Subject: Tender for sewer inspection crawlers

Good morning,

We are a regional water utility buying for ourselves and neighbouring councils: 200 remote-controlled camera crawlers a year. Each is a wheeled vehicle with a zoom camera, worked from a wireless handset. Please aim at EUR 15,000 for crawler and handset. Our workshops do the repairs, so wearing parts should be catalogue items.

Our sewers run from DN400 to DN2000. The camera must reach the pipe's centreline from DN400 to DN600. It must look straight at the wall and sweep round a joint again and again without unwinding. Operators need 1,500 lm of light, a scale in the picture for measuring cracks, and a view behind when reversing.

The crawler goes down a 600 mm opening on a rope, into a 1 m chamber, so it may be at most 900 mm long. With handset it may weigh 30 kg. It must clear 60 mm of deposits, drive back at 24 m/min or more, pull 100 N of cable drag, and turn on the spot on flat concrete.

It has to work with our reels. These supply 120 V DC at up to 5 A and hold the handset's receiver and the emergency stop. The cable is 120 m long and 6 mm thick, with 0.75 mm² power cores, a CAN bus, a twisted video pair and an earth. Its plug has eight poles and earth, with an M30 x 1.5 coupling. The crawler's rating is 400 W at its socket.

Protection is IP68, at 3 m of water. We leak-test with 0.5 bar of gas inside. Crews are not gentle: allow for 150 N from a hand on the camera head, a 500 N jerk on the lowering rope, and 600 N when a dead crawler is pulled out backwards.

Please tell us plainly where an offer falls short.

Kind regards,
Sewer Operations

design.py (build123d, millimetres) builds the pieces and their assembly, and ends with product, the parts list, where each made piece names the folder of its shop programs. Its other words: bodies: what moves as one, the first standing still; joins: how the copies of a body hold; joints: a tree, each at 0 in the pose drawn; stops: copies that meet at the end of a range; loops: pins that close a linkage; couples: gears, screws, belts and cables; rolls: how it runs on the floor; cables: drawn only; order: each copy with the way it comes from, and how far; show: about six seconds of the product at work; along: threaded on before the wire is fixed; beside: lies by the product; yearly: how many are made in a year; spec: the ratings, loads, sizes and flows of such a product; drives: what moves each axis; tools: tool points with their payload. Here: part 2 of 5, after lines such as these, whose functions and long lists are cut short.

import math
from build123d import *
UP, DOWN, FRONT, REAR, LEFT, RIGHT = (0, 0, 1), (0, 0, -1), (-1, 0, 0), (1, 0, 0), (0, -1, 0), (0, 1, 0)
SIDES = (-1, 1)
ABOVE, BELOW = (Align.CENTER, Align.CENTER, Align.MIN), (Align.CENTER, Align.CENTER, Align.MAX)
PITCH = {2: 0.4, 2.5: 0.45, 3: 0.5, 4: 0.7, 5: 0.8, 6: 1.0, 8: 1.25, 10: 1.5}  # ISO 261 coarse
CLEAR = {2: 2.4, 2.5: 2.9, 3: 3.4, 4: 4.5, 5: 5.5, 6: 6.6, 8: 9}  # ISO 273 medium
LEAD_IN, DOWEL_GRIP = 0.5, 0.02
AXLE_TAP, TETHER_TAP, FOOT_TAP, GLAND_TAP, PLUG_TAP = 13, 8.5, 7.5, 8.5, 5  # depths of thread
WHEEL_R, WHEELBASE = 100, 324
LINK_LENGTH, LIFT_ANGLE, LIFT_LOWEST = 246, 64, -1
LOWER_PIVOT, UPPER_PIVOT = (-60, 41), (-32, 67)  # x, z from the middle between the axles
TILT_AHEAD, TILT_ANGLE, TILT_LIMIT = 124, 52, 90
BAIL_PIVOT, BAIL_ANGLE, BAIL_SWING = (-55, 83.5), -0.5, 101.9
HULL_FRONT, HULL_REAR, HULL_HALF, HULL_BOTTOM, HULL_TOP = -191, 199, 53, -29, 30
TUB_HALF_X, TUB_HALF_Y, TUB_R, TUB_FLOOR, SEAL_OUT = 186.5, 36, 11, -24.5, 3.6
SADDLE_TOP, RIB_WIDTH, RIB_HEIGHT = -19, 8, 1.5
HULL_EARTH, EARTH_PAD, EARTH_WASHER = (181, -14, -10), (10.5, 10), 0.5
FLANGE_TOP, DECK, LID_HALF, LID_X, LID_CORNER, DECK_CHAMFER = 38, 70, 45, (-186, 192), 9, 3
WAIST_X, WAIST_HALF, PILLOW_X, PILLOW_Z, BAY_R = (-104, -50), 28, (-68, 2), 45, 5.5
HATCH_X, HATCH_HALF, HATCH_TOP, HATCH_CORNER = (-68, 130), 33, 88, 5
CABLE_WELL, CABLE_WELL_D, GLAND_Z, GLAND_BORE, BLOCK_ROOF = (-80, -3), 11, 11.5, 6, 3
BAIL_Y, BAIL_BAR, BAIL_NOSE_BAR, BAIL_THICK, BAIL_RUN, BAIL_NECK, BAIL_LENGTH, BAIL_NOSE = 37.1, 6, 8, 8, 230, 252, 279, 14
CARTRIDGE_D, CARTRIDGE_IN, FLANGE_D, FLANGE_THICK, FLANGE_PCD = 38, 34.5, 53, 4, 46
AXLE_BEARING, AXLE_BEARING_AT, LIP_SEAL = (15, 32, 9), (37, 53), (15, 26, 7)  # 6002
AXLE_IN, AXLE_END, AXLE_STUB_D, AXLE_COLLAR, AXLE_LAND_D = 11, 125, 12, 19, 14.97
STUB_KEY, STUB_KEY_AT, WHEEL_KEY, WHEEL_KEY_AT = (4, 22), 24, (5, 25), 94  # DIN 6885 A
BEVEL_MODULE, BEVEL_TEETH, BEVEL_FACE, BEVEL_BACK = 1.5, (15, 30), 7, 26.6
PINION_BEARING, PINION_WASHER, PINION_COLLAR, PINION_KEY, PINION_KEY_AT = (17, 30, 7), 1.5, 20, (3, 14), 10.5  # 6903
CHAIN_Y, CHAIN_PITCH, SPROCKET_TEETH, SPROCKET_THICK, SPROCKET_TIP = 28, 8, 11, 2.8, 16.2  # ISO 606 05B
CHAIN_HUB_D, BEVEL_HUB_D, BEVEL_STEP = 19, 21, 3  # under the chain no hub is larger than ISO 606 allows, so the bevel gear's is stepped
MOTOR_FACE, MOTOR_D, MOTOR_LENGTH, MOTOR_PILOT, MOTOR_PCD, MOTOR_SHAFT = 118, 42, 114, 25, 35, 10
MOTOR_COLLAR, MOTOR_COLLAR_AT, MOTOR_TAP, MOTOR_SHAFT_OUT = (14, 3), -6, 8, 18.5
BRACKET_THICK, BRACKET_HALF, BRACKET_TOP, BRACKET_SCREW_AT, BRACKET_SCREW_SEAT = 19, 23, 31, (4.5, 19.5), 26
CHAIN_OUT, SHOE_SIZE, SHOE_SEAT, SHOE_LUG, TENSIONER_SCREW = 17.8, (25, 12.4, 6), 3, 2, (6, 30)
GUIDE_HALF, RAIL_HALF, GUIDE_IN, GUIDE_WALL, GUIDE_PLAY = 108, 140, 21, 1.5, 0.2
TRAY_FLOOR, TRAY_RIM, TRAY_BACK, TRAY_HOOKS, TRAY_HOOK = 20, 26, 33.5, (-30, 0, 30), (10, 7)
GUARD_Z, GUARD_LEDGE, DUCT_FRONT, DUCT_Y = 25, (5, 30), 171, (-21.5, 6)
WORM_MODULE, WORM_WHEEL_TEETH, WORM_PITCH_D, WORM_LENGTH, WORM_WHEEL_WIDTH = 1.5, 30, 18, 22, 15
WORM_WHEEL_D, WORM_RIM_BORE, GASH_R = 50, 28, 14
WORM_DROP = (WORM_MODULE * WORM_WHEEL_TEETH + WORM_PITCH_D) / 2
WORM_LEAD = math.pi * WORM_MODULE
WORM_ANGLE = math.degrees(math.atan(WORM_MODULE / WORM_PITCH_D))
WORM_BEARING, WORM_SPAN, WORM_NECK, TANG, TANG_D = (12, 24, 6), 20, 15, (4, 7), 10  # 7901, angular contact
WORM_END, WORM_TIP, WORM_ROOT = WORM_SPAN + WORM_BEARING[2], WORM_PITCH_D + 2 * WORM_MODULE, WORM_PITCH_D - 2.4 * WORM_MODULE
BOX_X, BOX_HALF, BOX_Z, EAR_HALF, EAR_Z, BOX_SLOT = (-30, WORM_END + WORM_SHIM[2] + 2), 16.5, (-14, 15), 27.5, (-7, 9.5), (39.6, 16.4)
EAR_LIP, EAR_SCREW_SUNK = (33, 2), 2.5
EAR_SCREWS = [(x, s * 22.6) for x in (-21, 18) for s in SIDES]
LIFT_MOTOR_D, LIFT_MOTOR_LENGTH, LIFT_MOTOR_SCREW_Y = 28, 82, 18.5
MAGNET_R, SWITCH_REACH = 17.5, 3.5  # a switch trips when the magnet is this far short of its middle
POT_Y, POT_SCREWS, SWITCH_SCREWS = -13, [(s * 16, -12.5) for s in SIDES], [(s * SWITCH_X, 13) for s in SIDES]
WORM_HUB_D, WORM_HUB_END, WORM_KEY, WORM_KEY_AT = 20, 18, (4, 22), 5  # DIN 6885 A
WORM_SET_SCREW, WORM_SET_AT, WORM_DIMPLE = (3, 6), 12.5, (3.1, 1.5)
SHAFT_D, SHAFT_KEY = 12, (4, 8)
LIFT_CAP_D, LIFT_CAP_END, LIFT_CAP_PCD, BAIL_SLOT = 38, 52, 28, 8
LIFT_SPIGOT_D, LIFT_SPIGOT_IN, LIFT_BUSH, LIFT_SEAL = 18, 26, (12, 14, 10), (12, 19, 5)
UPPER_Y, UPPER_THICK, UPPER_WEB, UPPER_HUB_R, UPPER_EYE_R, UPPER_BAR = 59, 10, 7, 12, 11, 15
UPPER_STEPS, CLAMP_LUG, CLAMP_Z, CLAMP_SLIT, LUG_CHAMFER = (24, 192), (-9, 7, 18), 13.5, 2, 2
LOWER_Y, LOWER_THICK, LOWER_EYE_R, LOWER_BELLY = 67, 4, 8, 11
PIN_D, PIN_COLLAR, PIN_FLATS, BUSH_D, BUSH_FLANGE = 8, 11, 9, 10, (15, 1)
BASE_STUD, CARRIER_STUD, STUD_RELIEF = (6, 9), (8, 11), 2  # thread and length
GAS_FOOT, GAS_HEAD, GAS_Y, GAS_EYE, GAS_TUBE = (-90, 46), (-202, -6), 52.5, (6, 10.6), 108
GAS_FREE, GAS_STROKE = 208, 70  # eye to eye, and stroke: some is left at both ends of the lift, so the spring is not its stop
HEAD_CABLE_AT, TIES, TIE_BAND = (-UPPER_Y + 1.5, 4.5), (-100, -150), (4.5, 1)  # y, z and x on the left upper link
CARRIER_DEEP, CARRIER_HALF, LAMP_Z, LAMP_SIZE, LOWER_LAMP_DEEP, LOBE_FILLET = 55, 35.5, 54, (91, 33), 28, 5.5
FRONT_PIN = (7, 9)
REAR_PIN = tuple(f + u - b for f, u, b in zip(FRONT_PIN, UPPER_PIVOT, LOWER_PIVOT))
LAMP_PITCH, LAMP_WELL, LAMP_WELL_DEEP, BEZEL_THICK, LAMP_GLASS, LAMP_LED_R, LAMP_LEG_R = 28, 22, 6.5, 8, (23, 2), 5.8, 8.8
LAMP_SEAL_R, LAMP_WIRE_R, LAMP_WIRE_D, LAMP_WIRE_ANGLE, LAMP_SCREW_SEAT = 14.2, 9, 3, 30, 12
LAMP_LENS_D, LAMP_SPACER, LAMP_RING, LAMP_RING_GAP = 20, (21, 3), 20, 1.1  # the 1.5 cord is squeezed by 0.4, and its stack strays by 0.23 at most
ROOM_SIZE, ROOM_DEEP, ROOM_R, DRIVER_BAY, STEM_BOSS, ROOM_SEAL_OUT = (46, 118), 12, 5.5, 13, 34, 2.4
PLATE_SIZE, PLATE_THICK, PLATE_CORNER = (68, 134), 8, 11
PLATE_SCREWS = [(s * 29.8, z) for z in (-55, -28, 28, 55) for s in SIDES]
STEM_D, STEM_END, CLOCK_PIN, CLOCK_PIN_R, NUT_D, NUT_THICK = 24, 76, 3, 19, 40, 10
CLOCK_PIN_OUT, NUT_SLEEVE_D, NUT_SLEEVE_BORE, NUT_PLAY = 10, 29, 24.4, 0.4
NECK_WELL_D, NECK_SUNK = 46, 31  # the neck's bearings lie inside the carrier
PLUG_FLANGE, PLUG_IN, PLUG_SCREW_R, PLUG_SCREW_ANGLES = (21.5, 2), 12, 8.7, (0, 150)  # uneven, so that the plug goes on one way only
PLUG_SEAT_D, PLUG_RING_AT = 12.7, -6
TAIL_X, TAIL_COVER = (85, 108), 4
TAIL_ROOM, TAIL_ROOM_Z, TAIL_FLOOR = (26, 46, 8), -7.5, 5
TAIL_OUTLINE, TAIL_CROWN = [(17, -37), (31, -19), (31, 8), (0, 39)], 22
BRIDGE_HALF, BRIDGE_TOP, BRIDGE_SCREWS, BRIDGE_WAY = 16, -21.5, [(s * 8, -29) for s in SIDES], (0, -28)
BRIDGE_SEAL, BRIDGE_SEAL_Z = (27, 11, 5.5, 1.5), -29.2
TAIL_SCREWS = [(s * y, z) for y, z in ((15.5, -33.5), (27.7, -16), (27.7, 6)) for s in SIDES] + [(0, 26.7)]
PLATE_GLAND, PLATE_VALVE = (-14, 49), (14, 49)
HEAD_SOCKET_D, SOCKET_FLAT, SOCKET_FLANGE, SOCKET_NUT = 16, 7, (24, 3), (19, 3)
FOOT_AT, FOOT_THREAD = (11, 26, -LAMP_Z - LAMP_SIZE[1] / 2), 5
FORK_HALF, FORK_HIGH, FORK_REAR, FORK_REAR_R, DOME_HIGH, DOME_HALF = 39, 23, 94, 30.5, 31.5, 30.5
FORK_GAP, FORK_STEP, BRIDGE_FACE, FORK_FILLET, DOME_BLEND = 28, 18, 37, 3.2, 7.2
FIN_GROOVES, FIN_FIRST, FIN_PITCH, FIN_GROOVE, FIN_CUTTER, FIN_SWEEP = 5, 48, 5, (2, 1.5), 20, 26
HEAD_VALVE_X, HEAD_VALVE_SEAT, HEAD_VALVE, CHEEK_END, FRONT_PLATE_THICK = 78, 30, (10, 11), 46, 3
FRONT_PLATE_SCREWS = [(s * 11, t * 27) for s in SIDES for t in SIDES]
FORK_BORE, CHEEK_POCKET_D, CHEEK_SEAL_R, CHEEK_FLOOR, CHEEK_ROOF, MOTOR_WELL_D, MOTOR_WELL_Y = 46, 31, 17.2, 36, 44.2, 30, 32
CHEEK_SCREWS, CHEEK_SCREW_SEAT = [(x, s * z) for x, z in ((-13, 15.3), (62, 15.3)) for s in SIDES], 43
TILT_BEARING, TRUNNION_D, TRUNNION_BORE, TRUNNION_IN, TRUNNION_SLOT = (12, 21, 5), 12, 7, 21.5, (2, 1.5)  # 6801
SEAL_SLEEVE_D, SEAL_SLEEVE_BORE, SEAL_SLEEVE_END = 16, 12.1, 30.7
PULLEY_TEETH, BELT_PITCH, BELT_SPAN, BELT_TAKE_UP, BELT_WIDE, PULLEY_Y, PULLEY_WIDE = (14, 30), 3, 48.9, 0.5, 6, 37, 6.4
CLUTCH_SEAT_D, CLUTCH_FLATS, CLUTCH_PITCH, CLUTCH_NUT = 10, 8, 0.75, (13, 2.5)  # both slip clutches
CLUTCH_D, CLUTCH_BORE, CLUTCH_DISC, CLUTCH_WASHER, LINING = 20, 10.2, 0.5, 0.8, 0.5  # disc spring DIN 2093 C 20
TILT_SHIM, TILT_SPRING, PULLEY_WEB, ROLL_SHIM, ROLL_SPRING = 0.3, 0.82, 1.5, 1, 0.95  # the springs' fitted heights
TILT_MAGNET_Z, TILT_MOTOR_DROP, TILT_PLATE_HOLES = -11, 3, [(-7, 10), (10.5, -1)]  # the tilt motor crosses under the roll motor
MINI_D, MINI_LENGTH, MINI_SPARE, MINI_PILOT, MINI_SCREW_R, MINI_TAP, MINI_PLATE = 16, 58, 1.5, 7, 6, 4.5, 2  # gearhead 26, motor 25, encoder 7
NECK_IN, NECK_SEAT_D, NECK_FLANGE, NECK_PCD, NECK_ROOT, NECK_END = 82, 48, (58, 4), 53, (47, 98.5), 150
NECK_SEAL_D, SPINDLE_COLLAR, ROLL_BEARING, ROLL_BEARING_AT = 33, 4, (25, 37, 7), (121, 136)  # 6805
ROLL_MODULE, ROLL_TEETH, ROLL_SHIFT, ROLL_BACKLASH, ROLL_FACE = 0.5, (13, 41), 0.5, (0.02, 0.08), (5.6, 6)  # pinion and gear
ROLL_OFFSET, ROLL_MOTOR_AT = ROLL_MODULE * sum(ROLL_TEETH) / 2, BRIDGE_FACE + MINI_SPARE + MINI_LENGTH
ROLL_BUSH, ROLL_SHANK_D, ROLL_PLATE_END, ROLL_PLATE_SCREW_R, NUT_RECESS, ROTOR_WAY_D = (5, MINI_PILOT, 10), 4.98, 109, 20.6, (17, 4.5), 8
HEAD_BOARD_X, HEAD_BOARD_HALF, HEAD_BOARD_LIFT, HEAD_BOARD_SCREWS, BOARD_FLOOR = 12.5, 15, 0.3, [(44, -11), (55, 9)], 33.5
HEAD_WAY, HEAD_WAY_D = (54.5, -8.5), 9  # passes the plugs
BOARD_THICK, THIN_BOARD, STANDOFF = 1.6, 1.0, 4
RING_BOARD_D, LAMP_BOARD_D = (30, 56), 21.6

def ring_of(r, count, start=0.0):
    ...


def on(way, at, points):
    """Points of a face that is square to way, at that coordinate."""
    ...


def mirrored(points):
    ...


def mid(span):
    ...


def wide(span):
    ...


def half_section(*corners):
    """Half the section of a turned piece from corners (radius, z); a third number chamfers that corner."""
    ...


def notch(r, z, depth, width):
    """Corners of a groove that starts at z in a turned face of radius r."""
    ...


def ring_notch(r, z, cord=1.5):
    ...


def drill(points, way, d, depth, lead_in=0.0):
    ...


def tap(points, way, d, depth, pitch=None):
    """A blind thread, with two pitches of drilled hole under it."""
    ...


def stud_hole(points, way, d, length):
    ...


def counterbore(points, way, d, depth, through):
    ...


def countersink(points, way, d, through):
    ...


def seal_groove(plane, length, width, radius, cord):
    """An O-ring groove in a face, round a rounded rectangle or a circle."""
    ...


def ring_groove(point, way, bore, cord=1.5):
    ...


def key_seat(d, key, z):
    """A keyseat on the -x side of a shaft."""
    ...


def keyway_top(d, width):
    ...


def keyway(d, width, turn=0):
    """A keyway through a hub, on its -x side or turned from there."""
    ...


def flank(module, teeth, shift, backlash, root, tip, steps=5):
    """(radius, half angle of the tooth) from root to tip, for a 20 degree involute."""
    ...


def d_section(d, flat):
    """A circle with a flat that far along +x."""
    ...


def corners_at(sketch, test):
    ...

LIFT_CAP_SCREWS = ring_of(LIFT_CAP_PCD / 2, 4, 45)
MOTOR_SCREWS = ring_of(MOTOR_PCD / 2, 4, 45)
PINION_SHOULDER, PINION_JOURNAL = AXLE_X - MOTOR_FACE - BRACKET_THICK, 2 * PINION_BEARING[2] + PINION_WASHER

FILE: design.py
def make_chain_guide():
    """A rail under the lower run, a guard over the upper one, and on that a tray for a wheel motor's lead. Saddles, hull and lid shut it in."""
    wall, top, roof, rail = TUB_HALF_Y - GUIDE_PLAY, HULL_TOP - GUIDE_PLAY, TRAY_FLOOR - GUIDE_WALL, -CHAIN_OUT - GUIDE_PLAY
    with BuildPart() as guide:
        with BuildSketch(Plane.YZ):
            Polygon((TRAY_BACK, rail), (wall, rail), (wall, top), (TRAY_BACK, top), (TRAY_BACK, TRAY_FLOOR), (GUIDE_IN + GUIDE_WALL, TRAY_FLOOR), (GUIDE_IN + GUIDE_WALL, TRAY_RIM), (GUIDE_IN, TRAY_RIM),
                    (GUIDE_IN, roof), (TRAY_BACK, roof), align=None)
        extrude(amount=GUIDE_HALF, both=True)
        for half, inner, high in ((RAIL_HALF, BRACKET_HALF + GUIDE_PLAY, rail), (MOTOR_FACE + 0.5 - GUIDE_PLAY, GUIDE_IN, SADDLE_TOP - GUIDE_PLAY)):
            with Locations((0, mid((inner, wall)), TUB_FLOOR)):
                Box(2 * half, wall - inner, high - TUB_FLOOR, align=ABOVE)
        chamfer([e for e in guide.edges().filter_by(Axis.Y) if abs(e.center().X) > RAIL_HALF - 0.01 and e.center().Z > rail - 0.01], 2)
        with Locations(*((x, TRAY_BACK - TRAY_HOOK[1] / 2, TRAY_RIM + 0.5) for x in TRAY_HOOKS)):
            Box(*TRAY_HOOK, GUIDE_WALL, align=ABOVE)
    return guide.part


def make_gear_guard():
    """A tray over the rear gears and chains for the coils of the tether's leads, on a duct that brings them up the rear wall. Bracket, hull and lid shut it in."""
    front, rear = MOTOR_FACE + BRACKET_THICK + GUIDE_PLAY, TUB_HALF_X - GUIDE_PLAY
    rearward = (Align.MIN, Align.CENTER, Align.MIN)
    with BuildPart() as guard:
        with BuildSketch(Plane.XY.offset(GUARD_Z)) as plan:
            with Locations((mid((front, rear)), 0)):
                Rectangle(rear - front, 2 * (TUB_HALF_Y - GUIDE_PLAY))
            fillet(plan.vertices().group_by(Axis.X)[-1], TUB_R)
        extrude(amount=HULL_TOP - GUIDE_PLAY - GUARD_Z)
        offset(amount=-GUIDE_WALL, openings=guard.faces().sort_by(Axis.Z)[-1])
        with Locations((front, 0, GUARD_Z)):  # a ledge that lies on the bracket
            Box(GUIDE_WALL, GUARD_LEDGE[1], BRACKET_TOP - GUARD_Z, align=rearward)
        with Locations((front - GUARD_LEDGE[0], 0, BRACKET_TOP)):
            Box(GUARD_LEDGE[0] + GUIDE_WALL, GUARD_LEDGE[1], GUIDE_WALL, align=rearward)
        with Locations((DUCT_FRONT, mid(DUCT_Y), TUB_FLOOR)):
            Box(rear - DUCT_FRONT, wide(DUCT_Y), GUARD_Z - TUB_FLOOR, align=rearward)
            with Locations((GUIDE_WALL, 0, 0)):
                Box(rear - DUCT_FRONT, wide(DUCT_Y) - 2 * GUIDE_WALL, HULL_TOP - TUB_FLOOR, align=rearward, mode=Mode.SUBTRACT)
        with Locations((rear - BAY_R, DUCT_Y[0], TUB_FLOOR)):  # clears the earth pad's fillet
            Box(BAY_R, 2 * GUIDE_WALL, HULL_EARTH[2] + 1 - TUB_FLOOR, align=rearward, mode=Mode.SUBTRACT)
    return guard.part


def bevel(teeth, mate, back, hub_d, first):
    """A straight bevel gear with its apex at the origin and its hub toward +z."""
    m, pitch_r = BEVEL_MODULE, BEVEL_MODULE * teeth / 2
    angle, cone = math.atan2(teeth, mate), BEVEL_MODULE * math.hypot(teeth, mate) / 2
    shift, toe = (0.3 if teeth < mate else -0.3), 1 - BEVEL_FACE / cone
    heel = lambda h, f=1: (f * (pitch_r + h * math.cos(angle)), f * (m * mate / 2 - h * math.sin(angle)))
    tip, root = m * (1 + shift), m * (shift - 1.25)
    rim = heel(root - 1.2)
    revolve(half_section((0, heel(root - 0.6, toe)[1]), heel(root - 0.6, toe), heel(tip, toe), heel(tip), rim, (min(hub_d / 2, rim[0] - 0.5), rim[1]), (min(hub_d / 2, rim[0] - 0.5), back), (0, back)), Axis.Z)
    virtual = teeth / math.cos(angle)
    r = m * virtual / 2
    side = [(q - r, (math.pi / virtual - h) / math.cos(angle)) for q, h in flank(m, virtual, shift, 0.16, r + root, r + tip + 0.3, 3)]
    gaps = []
    for k in range(teeth):
        a, ends = math.radians(first) + 2 * math.pi * (k + 0.5) / teeth, []
        for f in (toe - 0.08, 1.05):
            points = [Vector(heel(h, f)[0], s * w * heel(h, f)[0], heel(h, f)[1]).rotate(Axis.Z, math.degrees(a)) for s in SIDES for h, w in side[::s]]
            ends.append(Wire.make_polygon(points))
        gaps.append(Solid.make_loft(ends, ruled=True))
    add(gaps, mode=Mode.SUBTRACT)


BEVEL_SET_AT, SPROCKET_SET_AT = BEVEL_BACK - 5.5, CARTRIDGE_IN - 2.3


def make_bevel_gear():
    with BuildPart() as gear:
        bevel(BEVEL_TEETH[1], BEVEL_TEETH[0], BEVEL_BACK - BEVEL_STEP, BEVEL_HUB_D, 0)
        with Locations((0, 0, BEVEL_BACK - BEVEL_STEP)):
            Cylinder(CHAIN_HUB_D / 2, BEVEL_STEP, align=ABOVE)
        drill([(0, 0, BEVEL_BACK)], UP, AXLE_STUB_D, BEVEL_BACK)
        keyway(AXLE_STUB_D, STUB_KEY[0])
        drill([(12, 0, BEVEL_SET_AT)], REAR, 4, 12)
    return gear.part


def make_bevel_pinion():
    """Its hub runs in two bearings, and its collar sets the cone distance; the motor only turns it. Bore and keyway end in the hub, so the teeth stand on solid steel."""
    back, r = PINION_SHOULDER + PINION_JOURNAL, (PINION_BEARING[0] + 0.01) / 2  # m5
    with BuildPart() as pinion:
        bevel(BEVEL_TEETH[0], BEVEL_TEETH[1], PINION_SHOULDER, PINION_BEARING[0], 90)
        revolve(half_section((0, PINION_SHOULDER - 1.2), (PINION_COLLAR / 2, PINION_SHOULDER - 1.2), (PINION_COLLAR / 2, PINION_SHOULDER), (r, PINION_SHOULDER), (r, back, LEAD_IN), (0, back)), Axis.Z)
        drill([(0, 0, back)], UP, MOTOR_SHAFT, PINION_JOURNAL, LEAD_IN)
        with Locations((0, 0, back)):
            Box(keyway_top(MOTOR_SHAFT, PINION_KEY[0]), PINION_KEY[0], PINION_JOURNAL - 0.5, align=(Align.MAX, Align.CENTER, Align.MAX), mode=Mode.SUBTRACT)
    return pinion.part


SPROCKET_R = CHAIN_PITCH / 2 / math.sin(math.pi / SPROCKET_TEETH)


def make_sprocket():
    face = CHAIN_Y - SPROCKET_THICK / 2
    with BuildPart() as sprocket:
        with BuildSketch(Plane.XY.offset(face)):
            Circle(SPROCKET_TIP)
            with PolarLocations(SPROCKET_R, SPROCKET_TEETH):
                Circle(2.55, mode=Mode.SUBTRACT)
                Polygon((-1, -2.3), (4, -4.4), (4, 4.4), (-1, 2.3), align=None, mode=Mode.SUBTRACT)
        extrude(amount=SPROCKET_THICK)
        with Locations((0, 0, face)):
            Cylinder(CHAIN_HUB_D / 2, AXLE_BEARING_AT[0] - face, align=ABOVE)
        drill([(0, 0, AXLE_BEARING_AT[0])], UP, AXLE_STUB_D, 12)
        keyway(AXLE_STUB_D, STUB_KEY[0])
        drill([(CHAIN_HUB_D / 2, 0, SPROCKET_SET_AT)], REAR, 4, CHAIN_HUB_D / 2)
    return sprocket.part


def make_chain():  # its links as one band
    with BuildPart() as chain:
        for inner, width, mode in ((SPROCKET_R - 3.55, 8.2, Mode.ADD), (0, SPROCKET_THICK + 0.4, Mode.SUBTRACT)):
            with BuildSketch(Plane.XZ):
                SlotCenterToCenter(WHEELBASE, 2 * (SPROCKET_R + 3.55 if inner else SPROCKET_TIP))
                if inner:
                    SlotCenterToCenter(WHEELBASE, 2 * inner, mode=Mode.SUBTRACT)
            extrude(amount=width / 2, both=True, mode=mode)
    return chain.part


def gearmotor(d, length, pilot, shaft, screws, thread, depth):
    """A planetary gearmotor's case behind z = 0: gearbox, motor and encoder cap."""
    r = d / 2
    revolve(half_section((0, -length), (r - 1.5, -length, 0.5), (r - 1.5, -0.88 * length), (r - 0.3, -0.88 * length), (r - 0.3, -0.45 * length), (r, -0.45 * length), (r, 0), (pilot / 2, 0), (pilot / 2, 2, 0.3), (0, 2)), Axis.Z)
    drill([(0, 0, 2)], UP, shaft + 0.1, 10)
    if screws:
        drill(on(UP, 0, screws), UP, thread, depth)


def motor_shaft(d, length, flat=0.0, flat_from=0.0):
    with BuildPart() as shaft:
        revolve(half_section((0, -8), (d / 2 - 0.01, -8), (d / 2 - 0.01, length, d / 20), (0, length)), Axis.Z)
        if flat:
            with Locations((d / 2 - flat, 0, flat_from)):
                Box(d, d, length, align=(Align.MIN, Align.CENTER, Align.MIN), mode=Mode.SUBTRACT)
    return shaft.part


def make_drive_motor():
    with BuildPart() as motor:
        gearmotor(MOTOR_D, MOTOR_LENGTH, MOTOR_PILOT - 0.04, MOTOR_SHAFT, MOTOR_SCREWS, 3, MOTOR_TAP)
        with Locations((0, 0, MOTOR_COLLAR_AT)):
            Cylinder(MOTOR_COLLAR[0] / 2 + 0.1, MOTOR_COLLAR[1] + 0.1, mode=Mode.SUBTRACT)
    return motor.part


def make_drive_motor_shaft():
    with BuildPart() as shaft:
        add(motor_shaft(MOTOR_SHAFT, MOTOR_SHAFT_OUT))
        with Locations((0, 0, MOTOR_COLLAR_AT)):  # the gearbox's output bearing, which locates it
            Cylinder(MOTOR_COLLAR[0] / 2, MOTOR_COLLAR[1])
        key_seat(MOTOR_SHAFT, PINION_KEY, PINION_KEY_AT)
    return shaft.part


# ================================================================ lift
def make_worm_housing():
    """The lips on its ears close the lid's lead ways from below."""
    with BuildPart() as box:
        with BuildSketch(Plane.YZ.offset(BOX_X[0])):
            for half, span in ((BOX_HALF, BOX_Z), (EAR_HALF, EAR_Z), (EAR_LIP[0], (EAR_Z[0], EAR_Z[0] + EAR_LIP[1]))):
                with Locations((0, mid(span))):
                    Rectangle(2 * half, wide(span))
        extrude(amount=wide(BOX_X))
        drill([(BOX_X[1], 0, 0)], REAR, WORM_BEARING[1], BOX_X[1] + WORM_END, LEAD_IN)
        drill([(BOX_X[1], 0, 0)], REAR, 20, wide(BOX_X))
        with BuildSketch(Plane.XY.offset(BOX_Z[1])):
            RectangleRounded(*BOX_SLOT, 3.2)
        extrude(amount=-BOX_Z[1], mode=Mode.SUBTRACT)
        counterbore(on(DOWN, EAR_Z[0], EAR_SCREWS), DOWN, 4, EAR_SCREW_SUNK, wide(EAR_Z))
        tap([(BOX_X[1], s * LIFT_MOTOR_SCREW_Y, 0) for s in SIDES], REAR, 3, 7)
        tap(on(UP, BOX_Z[1], POT_SCREWS + SWITCH_SCREWS), UP, 2.5, 5.5)
    return box.part


def worm_section():
    journal, relief = WORM_BEARING[0] / 2, WORM_ROOT / 2 - 0.3
    side = [(journal, WORM_END, LEAD_IN), (journal, WORM_SPAN), (WORM_NECK / 2, WORM_SPAN), (WORM_NECK / 2, WORM_SPAN - 3), (relief, WORM_SPAN - 3), (relief, WORM_LENGTH / 2), (WORM_TIP / 2, WORM_LENGTH / 2, 1.5)]
    return half_section((0, WORM_END + TANG[1]), (TANG_D / 2, WORM_END + TANG[1], LEAD_IN), (TANG_D / 2, WORM_END), *side, *((c[0], -c[1], *c[2:]) for c in reversed(side)), (0, -WORM_END))


def make_worm():
    m, r, tip, root, slope, half = WORM_MODULE, WORM_PITCH_D / 2, WORM_TIP / 2, WORM_ROOT / 2, math.tan(math.radians(20)), WORM_LEAD / 4 + 0.05
    with BuildPart() as worm:
        revolve(worm_section(), Axis.Z)
        with BuildLine() as turn:
            Helix(WORM_LEAD, WORM_LEAD, r)
        gap = half_section((root, -half + (r - root) * slope), (tip + 0.3, -half - (m + 0.3) * slope), (tip + 0.3, half + (m + 0.3) * slope), (root, half - (r - root) * slope))
        groove = sweep(gap, turn.line, is_frenet=True, mode=Mode.PRIVATE)
        for k in range(-4, 4):
            add(Pos(0, 0, k * WORM_LEAD) * groove, mode=Mode.SUBTRACT)
        with Locations(*((0, s * (TANG[0] + TANG_D) / 2, WORM_END + 0.5) for s in SIDES)):
            Box(WORM_NECK, TANG_D, TANG[1], align=ABOVE, mode=Mode.SUBTRACT)
    return worm.part


MAGNET_AT = ring_of(MAGNET_R, 1, 180 + (LIFT_ANGLE - LIFT_LOWEST) / 2)[0]


def make_worm_wheel():  # its hobbed flanks are drawn as arcs
    """Throated, so that it bears on the worm along lines. Its steel hub is pressed in."""
    m, half, r, throat = WORM_MODULE, WORM_WHEEL_WIDTH / 2, WORM_MODULE * WORM_WHEEL_TEETH / 2, WORM_PITCH_D / 2 - WORM_MODULE
    side = [(q, math.pi / WORM_WHEEL_TEETH - h) for q, h in flank(m, WORM_WHEEL_TEETH, 0, 0.16, r - 1.25 * m, r + 1.5 * m, 4)]
    with BuildPart() as wheel:
        Cylinder(WORM_WHEEL_D / 2, WORM_WHEEL_WIDTH)
        Torus(WORM_DROP, throat, mode=Mode.SUBTRACT)
        with BuildSketch(mode=Mode.PRIVATE) as gap:
            Polygon(*((q * math.cos(a), s * q * math.sin(a)) for s in SIDES for q, a in side[::s]), align=None)
        cutter = Axis((r + GASH_R, 0, 0), RIGHT)
        gash = revolve(gap.sketch.rotate(cutter, -60), cutter, 120, mode=Mode.PRIVATE).rotate(Axis.X, -WORM_ANGLE)
        add([gash.rotate(Axis.Z, 360 * (k + 0.5) / WORM_WHEEL_TEETH) for k in range(WORM_WHEEL_TEETH)], mode=Mode.SUBTRACT)
        drill([(0, 0, half)], UP, WORM_RIM_BORE, WORM_WHEEL_WIDTH)
        drill([(*MAGNET_AT, half)], UP, 4.1, 2)
    return wheel.part


def make_worm_wheel_hub():
    """Of steel, since its key could crush bronze. The key drives the shaft, and a set screw holds the wheel over the worm."""
    half, r = WORM_WHEEL_WIDTH / 2, WORM_RIM_BORE / 2 + 0.015
    with BuildPart() as hub:
        revolve(half_section((0, -half), (r, -half, LEAD_IN), (r, half), (WORM_HUB_D / 2, half), (WORM_HUB_D / 2, WORM_HUB_END, LEAD_IN), (0, WORM_HUB_END)), Axis.Z)
        drill([(0, 0, WORM_HUB_END)], UP, SHAFT_D, WORM_HUB_END + half, LEAD_IN)
        keyway(SHAFT_D, WORM_KEY[0], LIFT_ANGLE)
        drill([(WORM_HUB_D / 2, 0, WORM_SET_AT)], REAR, WORM_SET_SCREW[0], WORM_HUB_D / 2)
    return hub.part


DIMPLE_WAY = Vector(REAR).rotate(Axis.Z, -LIFT_ANGLE)


def make_lift_shaft():
    r, end = SHAFT_D / 2 - 0.015, UPPER_Y + UPPER_THICK
    with BuildPart() as shaft:
        revolve(half_section((0, -end), (r, -end, 1), (r, end, 1), (0, end)), Axis.Z)
        for s in SIDES:
            key_seat(SHAFT_D, SHAFT_KEY, s * (UPPER_Y + UPPER_THICK / 2))
        key_seat(SHAFT_D, WORM_KEY, WORM_KEY_AT)
        drill([Vector(0, 0, WORM_SET_AT) + DIMPLE_WAY * SHAFT_D / 2], DIMPLE_WAY, *WORM_DIMPLE)  # takes the tip of the worm wheel's set screw
    return shaft.part


BAIL_FLAT = BAIL_PIVOT[1] - UPPER_PIVOT[1] - BAIL_THICK / 2 + 0.4  # the arm is already rising here
LIFT_SEAL_AT = LIFT_CAP_END - 2 * LIFT_SEAL[2]


def make_lift_cap():
    r, spigot, bush = LIFT_CAP_D / 2, LIFT_SPIGOT_D / 2 - 0.015, LIFT_BUSH[1] / 2
    with BuildPart() as cap:
        revolve(half_section((SHAFT_D / 2 + 0.5, LIFT_SPIGOT_IN), (spigot, LIFT_SPIGOT_IN, LEAD_IN), *ring_notch(spigot, LIFT_SPIGOT_IN + 2.5), (spigot, HATCH_HALF), (r, HATCH_HALF), (r, LIFT_CAP_END, 1.2),
                             (LIFT_SEAL[1] / 2, LIFT_CAP_END, LEAD_IN), (LIFT_SEAL[1] / 2, LIFT_SEAL_AT), (bush, LIFT_SEAL_AT, 0.3), (bush, LIFT_SEAL_AT - LIFT_BUSH[2]), (SHAFT_D / 2 + 0.5, LIFT_SEAL_AT - LIFT_BUSH[2])), Axis.Z)
        counterbore(on(UP, LIFT_CAP_END, LIFT_CAP_SCREWS), UP, 3, 5, LIFT_CAP_END - HATCH_HALF)
        with Locations((BAIL_FLAT, 0, HATCH_HALF)):  # the bail passes over this flat
            Box(r, LIFT_CAP_D, BAIL_SLOT, align=(Align.MIN, Align.CENTER, Align.MIN), mode=Mode.SUBTRACT)
    return cap.part


def upper_link_outline():
    """Along -y from the shaft; +x is its upper edge when lowered."""
    half, (lug0, lug1, lug_top), gas = UPPER_BAR / 2, CLAMP_LUG, GAS_HEAD[0]
    with BuildSketch() as plan:
        Polygon((half, -30), (half, gas + 40), (UPPER_EYE_R, gas), (UPPER_EYE_R, -LINK_LENGTH), (-UPPER_EYE_R, -LINK_LENGTH), (-UPPER_EYE_R - 1.5, gas + 4), (-half, gas + 30), (-half, -30),
                (-UPPER_HUB_R, -6), (-UPPER_HUB_R, 0), (0, 0), (0, lug1), (lug_top, lug1), (lug_top, lug0), (half + 1, lug0), align=None)
        Circle(UPPER_HUB_R)
        with Locations((0, -LINK_LENGTH)):
            Circle(UPPER_EYE_R)
    return plan.sketch


def make_upper_link():
    with BuildPart() as link:
        extrude(upper_link_outline(), amount=UPPER_THICK / 2, both=True, dir=UP)
        chamfer(link.edges().filter_by(Axis.Y).group_by(Axis.X)[-1], LUG_CHAMFER)
        with Locations(*((0, -mid(UPPER_STEPS), s * UPPER_THICK / 2) for s in SIDES)):
            Box(4 * UPPER_HUB_R, wide(UPPER_STEPS), UPPER_THICK - UPPER_WEB, mode=Mode.SUBTRACT)
        drill([(0, 0, UPPER_THICK / 2)], UP, SHAFT_D, UPPER_THICK)
        drill([(0, -LINK_LENGTH, UPPER_THICK / 2)], UP, BUSH_D, UPPER_THICK)
        drill([(GAS_HEAD[1], GAS_HEAD[0], UPPER_THICK / 2)], UP, 5, UPPER_THICK)
        keyway(SHAFT_D, SHAFT_KEY[0])
        Box(2 * CLAMP_LUG[2], CLAMP_SLIT, UPPER_THICK, align=(Align.MIN, Align.CENTER, Align.CENTER), mode=Mode.SUBTRACT)
        drill([(CLAMP_Z, CLAMP_LUG[1], 0)], RIGHT, 5, CLAMP_LUG[1])
        drill([(CLAMP_Z, CLAMP_LUG[0], 0)], LEFT, CLEAR[5], -CLAMP_LUG[0])
    return link.part


def make_lower_link():
    with BuildPart() as link:
        with BuildSketch():
            with BuildLine():
                for s in SIDES:
                    ThreePointArc((s * LOWER_EYE_R, 0), (s * LOWER_BELLY, -LINK_LENGTH / 2), (s * LOWER_EYE_R, -LINK_LENGTH))
                ThreePointArc((LOWER_EYE_R, 0), (0, LOWER_EYE_R), (-LOWER_EYE_R, 0))
                ThreePointArc((LOWER_EYE_R, -LINK_LENGTH), (0, -LINK_LENGTH - LOWER_EYE_R), (-LOWER_EYE_R, -LINK_LENGTH))
            make_face()
            with Locations((0, 0), (0, -LINK_LENGTH)):
                Circle(BUSH_D / 2, mode=Mode.SUBTRACT)
        extrude(amount=LOWER_THICK / 2, both=True)
    return link.part


def link_pin(root, link_y, link_thick, stud, length):
    """A stub pin: a stud into its wall, a collar with spanner flats, the journal and a DIN 6799 groove."""
    r, collar, clip = PIN_D / 2 - 0.02, link_y - BUSH_FLANGE[1] - 0.1 - root, link_y + link_thick + 0.1 - root
    with BuildPart() as pin:
        revolve(half_section((0, -length), (stud / 2, -length, 0.7 * PITCH[stud]), *notch(stud / 2, -STUD_RELIEF, 0.7 * PITCH[stud], STUD_RELIEF)[:3], (PIN_COLLAR / 2, 0), (PIN_COLLAR / 2, collar), (r, collar), *notch(r, clip, r - 3.5, 0.95), (r, clip + 2.6, LEAD_IN), (0, clip + 2.6)), Axis.Z)
        with Locations(*((0, s * PIN_COLLAR / 2, collar - 11) for s in SIDES)):
            Box(PIN_COLLAR, PIN_COLLAR - PIN_FLATS, 16, mode=Mode.SUBTRACT)
    return pin.part


def make_base_pin():
    return link_pin(LID_HALF, LOWER_Y, LOWER_THICK, *BASE_STUD)


def make_front_pin():
    return link_pin(CARRIER_HALF, LOWER_Y, LOWER_THICK, *CARRIER_STUD)


def make_rear_pin():
    return link_pin(CARRIER_HALF, UPPER_Y, UPPER_THICK, *CARRIER_STUD)


def make_lift_motor():
    with BuildPart() as motor:
        gearmotor(LIFT_MOTOR_D, LIFT_MOTOR_LENGTH, WORM_BEARING[1] - 0.06, SHAFT_D, [], 0, 0)
        drill([(0, 0, 2)], UP, 20, 2)
        with BuildSketch():
            SlotCenterToCenter(2 * LIFT_MOTOR_SCREW_Y, 11, rotation=90)
            Circle(LIFT_MOTOR_D / 2 - 1, mode=Mode.SUBTRACT)
        extrude(amount=-4)
        drill([(0, s * LIFT_MOTOR_SCREW_Y, 0) for s in SIDES], UP, CLEAR[3], 4)
    return motor.part


def make_lift_motor_shaft():
    with BuildPart() as shaft:
        add(motor_shaft(SHAFT_D, 1.5))
        with Locations((0, 0, 2 - TANG[1])):
            Box(SHAFT_D, TANG[0] + 0.04, TANG[1], align=ABOVE, mode=Mode.SUBTRACT)
    return shaft.part


def make_lift_potentiometer():
    foot = BOX_Z[1] - WORM_DROP
    with BuildPart() as case:
        Cylinder(12, 7)
        with Locations((foot + 1.75, 0, 0)):
            Box(3.5, 2 * POT_SCREWS[1][0] + 6, 7)
        with Locations((foot / 2, 0, 0)):
            Box(-foot, 16, 7)
        Cylinder(8, 7, mode=Mode.SUBTRACT)
        drill([(foot + 3.5, x, y - POT_Y) for x, y in POT_SCREWS], REAR, CLEAR[2.5], 3.5)
    return case.part


def make_limit_switch():
    """Its slot lets the trip point be set."""
    with BuildPart() as switch:
        with BuildSketch():
            with Locations((0, -0.5)):
                Rectangle(8, 8)
            SlotCenterToCenter(2, CLEAR[2.5], mode=Mode.SUBTRACT)
        extrude(amount=3.5)
    return switch.part


def make_cable_tie():
    """Round the upper link's web and the head cable, which it keeps above and beside the gap between carrier and hull."""
    web = -UPPER_Y - UPPER_THICK / 2
    with BuildPart() as tie:
        with BuildSketch(mode=Mode.PRIVATE) as held:
            with Locations((web, 0)):
                Rectangle(UPPER_WEB, UPPER_BAR)
            with Locations(HEAD_CABLE_AT):
                RegularPolygon(GLAND_BORE / 2, 8, major_radius=False, rotation=22.5)
        corners = [(v.X, v.Y) for v in held.sketch.vertices() if v.X > HEAD_CABLE_AT[0] or v.X < web] + [(web + UPPER_WEB / 2, -UPPER_BAR / 2)]
        with BuildSketch(Plane.YZ):
            inside = Polygon(*sorted(corners, key=lambda p: math.atan2(p[1], p[0] - web)), align=None)
            offset(amount=TIE_BAND[1])
            add(inside, mode=Mode.SUBTRACT)
        extrude(amount=TIE_BAND[0] / 2, both=True)
    return tie.part


def gas_eye():
    Cylinder(5.5, GAS_EYE[1], rotation=(90, 0, 0))
    Cylinder(GAS_EYE[0] / 2 + 0.02, GAS_EYE[1], rotation=(90, 0, 0), mode=Mode.SUBTRACT)


def make_gas_spring():
    floor = GAS_TUBE - 14 - GAS_STROKE
    with BuildPart() as tube:
        revolve(half_section((0, 4), (3, 4), (3, 10), (6, 10, 1), (6, GAS_TUBE, 1), (2.03, GAS_TUBE), (2.03, GAS_TUBE - 8), (5, GAS_TUBE - 8), (5, floor), (0, floor)), Axis.Z)
        gas_eye()
    return tube.part


def make_gas_spring_rod():
    piston = GAS_FREE - GAS_TUBE + 8
    with BuildPart() as rod:
        revolve(half_section((0, 4), (3, 4), (3, 12), (2, 12), (2, piston), (4.96, piston), (4.96, piston + 6), (0, piston + 6)), Axis.Z)
        gas_eye()
    return rod.part


# ================================================================ carrier
LAMP_WELLS = [(k * LAMP_PITCH, s * LAMP_Z) for s in SIDES for k in (-1, 0, 1)]
LAMP_SCREWS = [(t * LAMP_PITCH / 2, s * LAMP_Z) for s in SIDES for t in SIDES]
LAMP_TURNS = [math.copysign(120, z) * (y > 0) for y, z in LAMP_WELLS]  # the LEDs of all wells stand alike, and a notch of each board lies over the driver's bay
LAMP_WIRES = [(y + dy, z - dz) for (y, z), turn in zip(LAMP_WELLS, LAMP_TURNS) for dy, dz in ring_of(LAMP_WIRE_R, 1, turn + math.copysign(LAMP_WIRE_ANGLE, z))]
LAMP_SEAL = (2 * (LAMP_PITCH + LAMP_SEAL_R), 2 * LAMP_SEAL_R, LAMP_SEAL_R, 1.5)

ROOM_SEAL = (ROOM_SIZE[0] + 2 * ROOM_SEAL_OUT, ROOM_SIZE[1] + 2 * ROOM_SEAL_OUT, ROOM_R + ROOM_SEAL_OUT, 1.5)
DRIVER_BAY_Z = (ROOM_SIZE[1] - DRIVER_BAY) / 2


def make_carrier():
    with BuildPart() as carrier:
        with BuildSketch(Plane.YZ) as front:
            Rectangle(2 * CARRIER_HALF, 2 * LAMP_Z)
            with Locations((0, LAMP_Z), (0, -LAMP_Z)):
                SlotOverall(*LAMP_SIZE)
            fillet(corners_at(front, lambda y, z: abs(abs(y) - CARRIER_HALF) < 0.01), LOBE_FILLET)
        extrude(amount=CARRIER_DEEP)
        with Locations(*((CARRIER_DEEP, s * (CARRIER_HALF + 10), -LAMP_Z) for s in SIDES)):
            Box(2 * (CARRIER_DEEP - LOWER_LAMP_DEEP), 20, LAMP_Z, mode=Mode.SUBTRACT)
        drill(on(FRONT, 0, LAMP_WELLS), FRONT, LAMP_WELL, LAMP_WELL_DEEP)
        for s in SIDES:
            seal_groove(Plane(origin=(0, 0, s * LAMP_Z), x_dir=RIGHT, z_dir=FRONT), *LAMP_SEAL)
        with BuildSketch(Plane.YZ.offset(CARRIER_DEEP)):  # wiring room round the stem's boss
            RectangleRounded(*ROOM_SIZE, ROOM_R)
            Circle(STEM_BOSS / 2, mode=Mode.SUBTRACT)
        extrude(amount=-ROOM_DEEP, mode=Mode.SUBTRACT)
        with BuildSketch(Plane.YZ.offset(CARRIER_DEEP)):
            with Locations((0, DRIVER_BAY_Z), (0, -DRIVER_BAY_Z)):
                RectangleRounded(ROOM_SIZE[0], DRIVER_BAY, ROOM_R)
        extrude(amount=LAMP_SCREW_SEAT - CARRIER_DEEP, mode=Mode.SUBTRACT)
        seal_groove(Plane.YZ.offset(CARRIER_DEEP), *ROOM_SEAL)
        ring_groove((CARRIER_DEEP, 0, 0), REAR, STEM_D + 4)
        drill([(0, 0, 0)], FRONT, NECK_WELL_D, NECK_SUNK, LEAD_IN)
        drill([(NECK_SUNK, 0, 0)], FRONT, STEM_D, CARRIER_DEEP - NECK_SUNK, 2 * LEAD_IN)
        drill([(NECK_SUNK, 0, CLOCK_PIN_R)], FRONT, CLOCK_PIN + 0.1, CLOCK_PIN_OUT + 0.5)
        drill(on(FRONT, 0, LAMP_SCREWS), FRONT, CLEAR[2.5], LAMP_SCREW_SEAT)
        drill(on(FRONT, 0, LAMP_WIRES), FRONT, LAMP_WIRE_D, LAMP_SCREW_SEAT)
        tap(on(REAR, CARRIER_DEEP, PLATE_SCREWS), REAR, 3, 7)
        for s in SIDES:
            drill(on(RIGHT, s * LAMP_SIZE[0] / 2, [REAR_PIN]), (0, s, 0), PIN_COLLAR + 1, LAMP_SIZE[0] / 2 - CARRIER_HALF)
            stud_hole(on(RIGHT, s * CARRIER_HALF, [REAR_PIN]), (0, s, 0), *CARRIER_STUD)
            drill(on(RIGHT, s * CARRIER_HALF, [FRONT_PIN]), (0, s, 0), CARRIER_STUD[0], CARRIER_HALF - NECK_WELL_D / 4)  # tapped through into the neck's well, which is wet
        tap([FOOT_AT], DOWN, FOOT_THREAD, FOOT_TAP)
    return carrier.part


def make_carrier_plate():
    with BuildPart() as plate:
        with BuildSketch(Plane.YZ):
            RectangleRounded(*PLATE_SIZE, PLATE_CORNER)
        extrude(amount=PLATE_THICK)
        chamfer(plate.edges().group_by(Axis.X)[-1], 1)
        drill([(PLATE_THICK, 0, 0)], REAR, STEM_D + 0.5, PLATE_THICK)
        ring_groove((PLATE_THICK, 0, 0), REAR, STEM_D + 4)  # its ring keeps the head nut from shaking loose
        counterbore(on(REAR, PLATE_THICK, PLATE_SCREWS), REAR, 3, 3.5, PLATE_THICK)
        drill(on(REAR, PLATE_THICK, BRIDGE_SCREWS + [BRIDGE_WAY]), REAR, CLEAR[4], PLATE_THICK)
        drill([(PLATE_THICK, *PLATE_GLAND)], REAR, 10, PLATE_THICK)  # M10 x 1 for the cable seal
        drill([(PLATE_THICK, *PLATE_VALVE)], REAR, 5, PLATE_THICK)  # M5 for the filling valve
    return plate.part


def make_lamp_bezel():
    with BuildPart() as bezel:
        with BuildSketch():
            SlotOverall(LAMP_SIZE[0] - 1, LAMP_SIZE[1] - 1)
        extrude(amount=BEZEL_THICK)
        chamfer(bezel.edges().group_by(Axis.Z)[-1], 1.5)
        wells = [(k * LAMP_PITCH, 0) for k in (-1, 0, 1)]
        drill(on(UP, BEZEL_THICK, wells), UP, LAMP_RING + 0.2, BEZEL_THICK, 1.2)
        drill(on(DOWN, 0, wells), DOWN, LAMP_GLASS[0] + 0.2, LAMP_SPACER[1] + LAMP_GLASS[1] + LAMP_RING_GAP)
        tap([(s * LAMP_PITCH / 2, 0, 0) for s in SIDES], DOWN, 2.5, 5)
    return bezel.part


def make_lamp_spacer():
    """Stands on the carrier and presses the glass against its O-ring, which the water drives further into its corner."""
    with BuildPart() as spacer:
        revolve(half_section((LAMP_SPACER[0] / 2, 0), (LAMP_GLASS[0] / 2, 0), (LAMP_GLASS[0] / 2, LAMP_SPACER[1], 0.3), (LAMP_SPACER[0] / 2, LAMP_SPACER[1])), Axis.Z)
    return spacer.part


def make_lamp_board():
    with BuildPart() as board:
        with BuildSketch():
            Circle(LAMP_BOARD_D / 2)
            for s in SIDES:  # notches for its wires
                SlotCenterPoint(*(ring_of(r, 1, 180 + s * LAMP_WIRE_ANGLE)[0] for r in (LAMP_BOARD_D / 2, LAMP_WIRE_R)), LAMP_WIRE_D, mode=Mode.SUBTRACT)
        extrude(amount=BOARD_THICK)
    return board.part


def make_lamp_lens():
    with BuildPart() as lens:
        revolve(half_section((0, 6.8), (LAMP_LENS_D / 2, 6.8), (LAMP_LENS_D / 2, 7.6), (0, 7.6)), Axis.Z)
        with Locations(*on(UP, 0, ring_of(LAMP_LEG_R, 3, 60))):
            Cylinder(1, 6.8, align=ABOVE)
        with Locations(*on(UP, 2.8, ring_of(LAMP_LED_R, 3))):
            Cone(2.2, 4.1, 4, align=ABOVE)
    return lens.part


def tail_outline():
    with BuildSketch() as outline:
        Polygon(*mirrored(TAIL_OUTLINE), align=None)
        fillet(corners_at(outline, lambda y, z: y == 0), TAIL_CROWN)
    return Plane.YZ * outline.sketch


TAIL_SEAL = (TAIL_ROOM[0] + 2 * ROOM_SEAL_OUT, TAIL_ROOM[1] + 2 * ROOM_SEAL_OUT, TAIL_ROOM[2] + ROOM_SEAL_OUT, 1.5)


def make_tail_housing():
    root = CARRIER_DEEP + PLATE_THICK
    with BuildPart() as tail:
        extrude(Pos(TAIL_X[0], 0, 0) * tail_outline(), amount=wide(TAIL_X), dir=REAR)
        with Locations((root, 0, BRIDGE_TOP)):
            Box(TAIL_X[0] - root, 2 * BRIDGE_HALF, BRIDGE_TOP - TAIL_OUTLINE[0][1], align=(Align.MIN, Align.CENTER, Align.MAX))
        face = Plane(origin=(TAIL_X[1], 0, TAIL_ROOM_Z), x_dir=RIGHT, z_dir=REAR)
        with BuildSketch(face):
            RectangleRounded(*TAIL_ROOM)
        extrude(amount=TAIL_FLOOR - wide(TAIL_X), mode=Mode.SUBTRACT)
        seal_groove(face, *TAIL_SEAL)
        extrude(Plane(origin=(TAIL_X[0], 0, 0), x_dir=UP, z_dir=REAR) * d_section(HEAD_SOCKET_D + 0.1, SOCKET_FLAT + 0.05), amount=TAIL_FLOOR, dir=REAR, mode=Mode.SUBTRACT)  # its flat clocks the socket
        drill([(root, *BRIDGE_WAY)], FRONT, CLEAR[4], TAIL_X[0] - root + TAIL_FLOOR)
        seal_groove(Plane(origin=(root, 0, BRIDGE_SEAL_Z), x_dir=RIGHT, z_dir=FRONT), *BRIDGE_SEAL)
        tap(on(FRONT, root, BRIDGE_SCREWS), FRONT, 4, 9.5)
        tap(on(REAR, TAIL_X[1], TAIL_SCREWS), REAR, 2.5, 7)
    return tail.part


def make_tail_cover():
    with BuildPart() as cover:
        extrude(tail_outline(), amount=TAIL_COVER, dir=REAR)
        countersink(on(REAR, TAIL_COVER, TAIL_SCREWS), REAR, 2.5, TAIL_COVER)
    return cover.part


def make_head_nut():
    """Its sleeve lies round the socket's flange, so it stays centred and captive when the head is off."""
    end, bore = TAIL_X[0] - CARRIER_DEEP - PLATE_THICK - NUT_PLAY, NUT_SLEEVE_BORE / 2
    with BuildPart() as nut:
        revolve(half_section((STEM_D / 2, 0, 1), (NUT_D / 2, 0, 1), (NUT_D / 2, NUT_THICK, 1), (NUT_SLEEVE_D / 2, NUT_THICK), (NUT_SLEEVE_D / 2, end, LEAD_IN), (bore, end, LEAD_IN), (bore, NUT_THICK), (STEM_D / 2, NUT_THICK)), Axis.Z)
    return nut.part


def make_head_socket():
    flange, high = SOCKET_FLANGE
    with BuildPart() as socket:
        extrude(d_section(HEAD_SOCKET_D, SOCKET_FLAT), amount=TAIL_FLOOR + SOCKET_NUT[1] + 1, dir=DOWN)
        revolve(half_section((0, 0), (flange / 2, 0), (flange / 2, high, LEAD_IN), (0, high)), Axis.Z)
        drill([(0, 0, high)], UP, 10.06, high + 6)
    return socket.part


PLUG_SCREWS = [ring_of(PLUG_SCREW_R, 1, a)[0] for a in PLUG_SCREW_ANGLES]


def make_head_plug():
    """Its poles are potted, and the O-ring on its spigot shuts the head's gas in."""
    r, (flange, high) = PLUG_SEAT_D / 2 - 0.025, PLUG_FLANGE
    with BuildPart() as plug:
        revolve(half_section((0, -PLUG_IN), (r, -PLUG_IN, LEAD_IN), *ring_notch(r, PLUG_RING_AT), (r, 0), (flange / 2, 0), (flange / 2, high), (6.5, high), (6.5, 5.5), (5, 5.5), (5, 14.5, LEAD_IN), (0, 14.5)), Axis.Z)
        drill(on(UP, high, PLUG_SCREWS), UP, 2.2, high)
    return plug.part


# ================================================================ head
DOME_R = (DOME_HALF ** 2 + (DOME_HIGH - FORK_HIGH) ** 2) / 2 / (DOME_HIGH - FORK_HIGH)
NECK_SCREWS, ROLL_PLATE_SCREWS = ring_of(NECK_PCD / 2, 4, 45), ring_of(ROLL_PLATE_SCREW_R, 3, 60)
NECK_SHOULDER, SPINDLE_FACE = FORK_REAR - NECK_FLANGE[1], TILT_AHEAD + NECK_SUNK
NECK_RING_AT, SLIP_RING_SCREW_AT, SLIP_ROTOR_AT = NECK_SHOULDER - 3, mid(ROLL_BEARING_AT) + ROLL_BEARING[2] / 2, ROLL_PLATE_END - NUT_RECESS[1] - 2
BELT_LEAN = math.degrees(math.asin(TILT_MOTOR_DROP / BELT_SPAN))
TILT_MOTOR_X = round(BELT_SPAN * math.cos(math.radians(BELT_LEAN)), 2)
TILT_PLATE_SCREWS = [(TILT_MOTOR_X + x, z - TILT_MOTOR_DROP) for x, z in TILT_PLATE_HOLES]
# A clutch: disc spring, keyed washer, lining, wheel, lining, keyed washer, nut. The nut is set against a torque gauge, then threadlocked.
CLUTCH_SIDE = CLUTCH_WASHER + LINING
PULLEY_WEB_AT = CHEEK_FLOOR + TILT_SHIM + TILT_SPRING + CLUTCH_SIDE
ROLL_GEAR_AT = ROLL_BEARING_AT[0] - ROLL_SHIM - ROLL_SPRING - CLUTCH_DISC - CLUTCH_SIDE - ROLL_FACE[1]
ROLL_TEETH_AT = ROLL_GEAR_AT + wide(ROLL_FACE) / 2 - ROLL_MOTOR_AT
CHEEK_SEAL = (BELT_SPAN + 2 * CHEEK_SEAL_R, 2 * CHEEK_SEAL_R, CHEEK_SEAL_R, 1.5)
FIN_ARC = DOME_R - FIN_GROOVE[1] + FIN_CUTTER / 2


def fork_section(half):
    with BuildSketch(Plane.YZ) as section:
        with BuildLine():
            for s in SIDES:
                ThreePointArc((-DOME_HALF, s * FORK_HIGH), (0, s * DOME_HIGH), (DOME_HALF, s * FORK_HIGH))
                Polyline((s * DOME_HALF, FORK_HIGH), (s * FORK_HALF, FORK_HIGH), (s * FORK_HALF, -FORK_HIGH), (s * DOME_HALF, -FORK_HIGH))
        make_face()
        fillet(corners_at(section, lambda y, z: abs(y) == DOME_HALF), DOME_BLEND)
        Rectangle(2 * half, 4 * DOME_HIGH, mode=Mode.INTERSECT)
    return section.sketch


def cheek_outline(y):
    with BuildSketch(Plane.XZ.offset(-y)) as outline:
        Circle(FORK_HIGH)
        Rectangle(FORK_REAR, 2 * FORK_HIGH, align=(Align.MIN, Align.CENTER))
    return outline.sketch


def cheek_slot(y, width):
    with BuildSketch(Plane.XZ.offset(-y)) as slot:
        with Locations((BELT_SPAN / 2, 0)):
            SlotCenterToCenter(BELT_SPAN, width)
    return slot.sketch


def head_board_outline(grow=0.0):
    half = HEAD_BOARD_HALF + grow
    with BuildSketch() as outline:
        with Locations((HEAD_BOARD_X - grow, 0)):
            Rectangle(BELT_SPAN - HEAD_BOARD_X + grow, 2 * half, align=(Align.MIN, Align.CENTER))
        fillet(corners_at(outline, lambda x, y: x < BELT_SPAN - 1), BAY_R + grow)
        with Locations((BELT_SPAN, 0)):
            Circle(half)
    return outline.sketch


def rear_cone():
    """Trims what is there to the 45 degree cone at the fork's rear."""
    with BuildSketch() as section:
        Polygon((-40, 0), (FORK_REAR, 0), (FORK_REAR, FORK_REAR_R), (FORK_REAR - 40, FORK_REAR_R + 40), (-40, FORK_REAR_R + 40), align=None)
    revolve(section.sketch.rotate(Axis.X, 45), Axis.X, mode=Mode.INTERSECT)


def make_fork():
    with BuildPart() as fork:
        extrude(cheek_outline(0), amount=FORK_HALF, both=True)
        extrude(Pos(BRIDGE_FACE, 0, 0) * fork_section(FORK_HALF), amount=FORK_REAR - BRIDGE_FACE, dir=REAR)
        rear_cone()
        with BuildSketch() as gap:
            Polygon(*((x, s * y) for s in SIDES for x, y in [(-30, FORK_GAP), (FORK_STEP, FORK_GAP), (FORK_STEP, DOME_HALF), (BRIDGE_FACE, DOME_HALF)][::-s]), align=None)
            fillet(corners_at(gap, lambda x, y: x == BRIDGE_FACE), FORK_FILLET)
            fillet(corners_at(gap, lambda x, y: x == FORK_STEP and abs(y) == DOME_HALF), 2.4)
        extrude(amount=2 * DOME_HIGH, both=True, mode=Mode.SUBTRACT)
        for k in range(FIN_GROOVES):
            with BuildSketch(Plane.YZ.offset(FIN_FIRST + k * FIN_PITCH)):
                for s in SIDES:
                    with BuildLine(mode=Mode.PRIVATE) as path:
                        CenterArc((0, s * (DOME_HIGH - DOME_R)), FIN_ARC, s * 90 - FIN_SWEEP, 2 * FIN_SWEEP)
                    SlotArc(path.edge(), FIN_CUTTER)
            extrude(amount=FIN_GROOVE[0], mode=Mode.SUBTRACT)
        drill([(FORK_REAR, 0, 0)], REAR, FORK_BORE, FORK_REAR - BRIDGE_FACE)
        drill([(FORK_REAR, 0, 0)], REAR, NECK_FLANGE[0] + 0.4, NECK_FLANGE[1])  # the neck's flange lies sunk
        drill([(NECK_SHOULDER, 0, 0)], REAR, NECK_SEAT_D, NECK_SHOULDER - NECK_IN + 0.5, LEAD_IN)
        tap(on(REAR, NECK_SHOULDER, NECK_SCREWS), REAR, 2.5, 7)
        tap(on(FRONT, BRIDGE_FACE, FRONT_PLATE_SCREWS), FRONT, 2, 4)
        drill([(HEAD_VALVE_X, 0, DOME_HIGH)], UP, 12, DOME_HIGH - HEAD_VALVE_SEAT)
        drill([(HEAD_VALVE_X, 0, DOME_HIGH)], UP, 5, DOME_HIGH - FORK_BORE / 2 + 1)
        for s in SIDES:
            way = (0, s, 0)
            extrude(cheek_slot(s * FORK_HALF, CHEEK_POCKET_D), amount=FORK_HALF - CHEEK_FLOOR, dir=(0, -s, 0), mode=Mode.SUBTRACT)
            drill([(0, s * CHEEK_FLOOR, 0)], way, TILT_BEARING[1], TILT_BEARING[2], 0.3)
            drill([(0, s * CHEEK_FLOOR, 0)], way, SEAL_SLEEVE_D, CHEEK_FLOOR - FORK_GAP)
            seal_groove(Plane(origin=(BELT_SPAN / 2, s * FORK_HALF, 0), x_dir=REAR, z_dir=way), *CHEEK_SEAL)
            tap(on(way, s * FORK_HALF, CHEEK_SCREWS), way, 2, 5)
        drill([(TILT_MOTOR_X, -CHEEK_FLOOR, 0)], LEFT, MOTOR_WELL_D, CHEEK_FLOOR - MOTOR_WELL_Y)
        drill([(TILT_MOTOR_X, -MOTOR_WELL_Y, -TILT_MOTOR_DROP)], LEFT, MINI_D + 3 * BELT_TAKE_UP, MINI_LENGTH + MINI_SPARE)
        tap(on(LEFT, -MOTOR_WELL_Y, TILT_PLATE_SCREWS), LEFT, 2, 5)
        extrude(Plane.XZ.offset(-CHEEK_FLOOR) * head_board_outline(0.5), amount=CHEEK_FLOOR - BOARD_FLOOR, dir=LEFT, mode=Mode.SUBTRACT)  # headroom for the board's plugs and wires
        drill(on(RIGHT, BOARD_FLOOR, [HEAD_WAY]), RIGHT, HEAD_WAY_D, BOARD_FLOOR - 15)
        tap(on(RIGHT, BOARD_FLOOR, HEAD_BOARD_SCREWS), RIGHT, 2, 3.5)
    return fork.part


def make_fork_plate():
    with BuildPart() as plate:
        extrude(fork_section(DOME_HALF - FORK_FILLET), amount=FRONT_PLATE_THICK, dir=FRONT)
        countersink(on(FRONT, -FRONT_PLATE_THICK, FRONT_PLATE_SCREWS), FRONT, 2, FRONT_PLATE_THICK)
        ring_groove((0, 0, 0), REAR, FORK_BORE + 2)
    return plate.part


def make_cheek_cover():
    face = FORK_HALF
    with BuildPart() as cover:
        extrude(cheek_slot(face, 2 * FORK_HIGH), amount=CHEEK_END - face, dir=RIGHT)
        chamfer(cover.edges().group_by(Axis.Y)[-1], 2)
        extrude(cheek_slot(face, CHEEK_POCKET_D), amount=CHEEK_ROOF - face, dir=RIGHT, mode=Mode.SUBTRACT)
        counterbore(on(RIGHT, CHEEK_END, CHEEK_SCREWS), RIGHT, 2, CHEEK_END - CHEEK_SCREW_SEAT, CHEEK_END - face)
    return cover.part


def clutch_flats(start, end):
    """Two flats on a clutch's seat, which key its washers."""
    with Locations(*((0, s * (CLUTCH_FLATS + CLUTCH_SEAT_D) / 2, mid((start, end))) for s in SIDES)):
        Box(CLUTCH_SEAT_D, CLUTCH_SEAT_D, wide((start, end)), mode=Mode.SUBTRACT)


def make_clutch_washer(d):
    with BuildPart() as washer:
        Cylinder(d / 2, CLUTCH_WASHER, align=ABOVE)
        with BuildSketch():
            Circle(CLUTCH_BORE / 2)
            Rectangle(d, CLUTCH_FLATS + 0.2, mode=Mode.INTERSECT)
        extrude(amount=CLUTCH_WASHER, mode=Mode.SUBTRACT)
    return washer.part
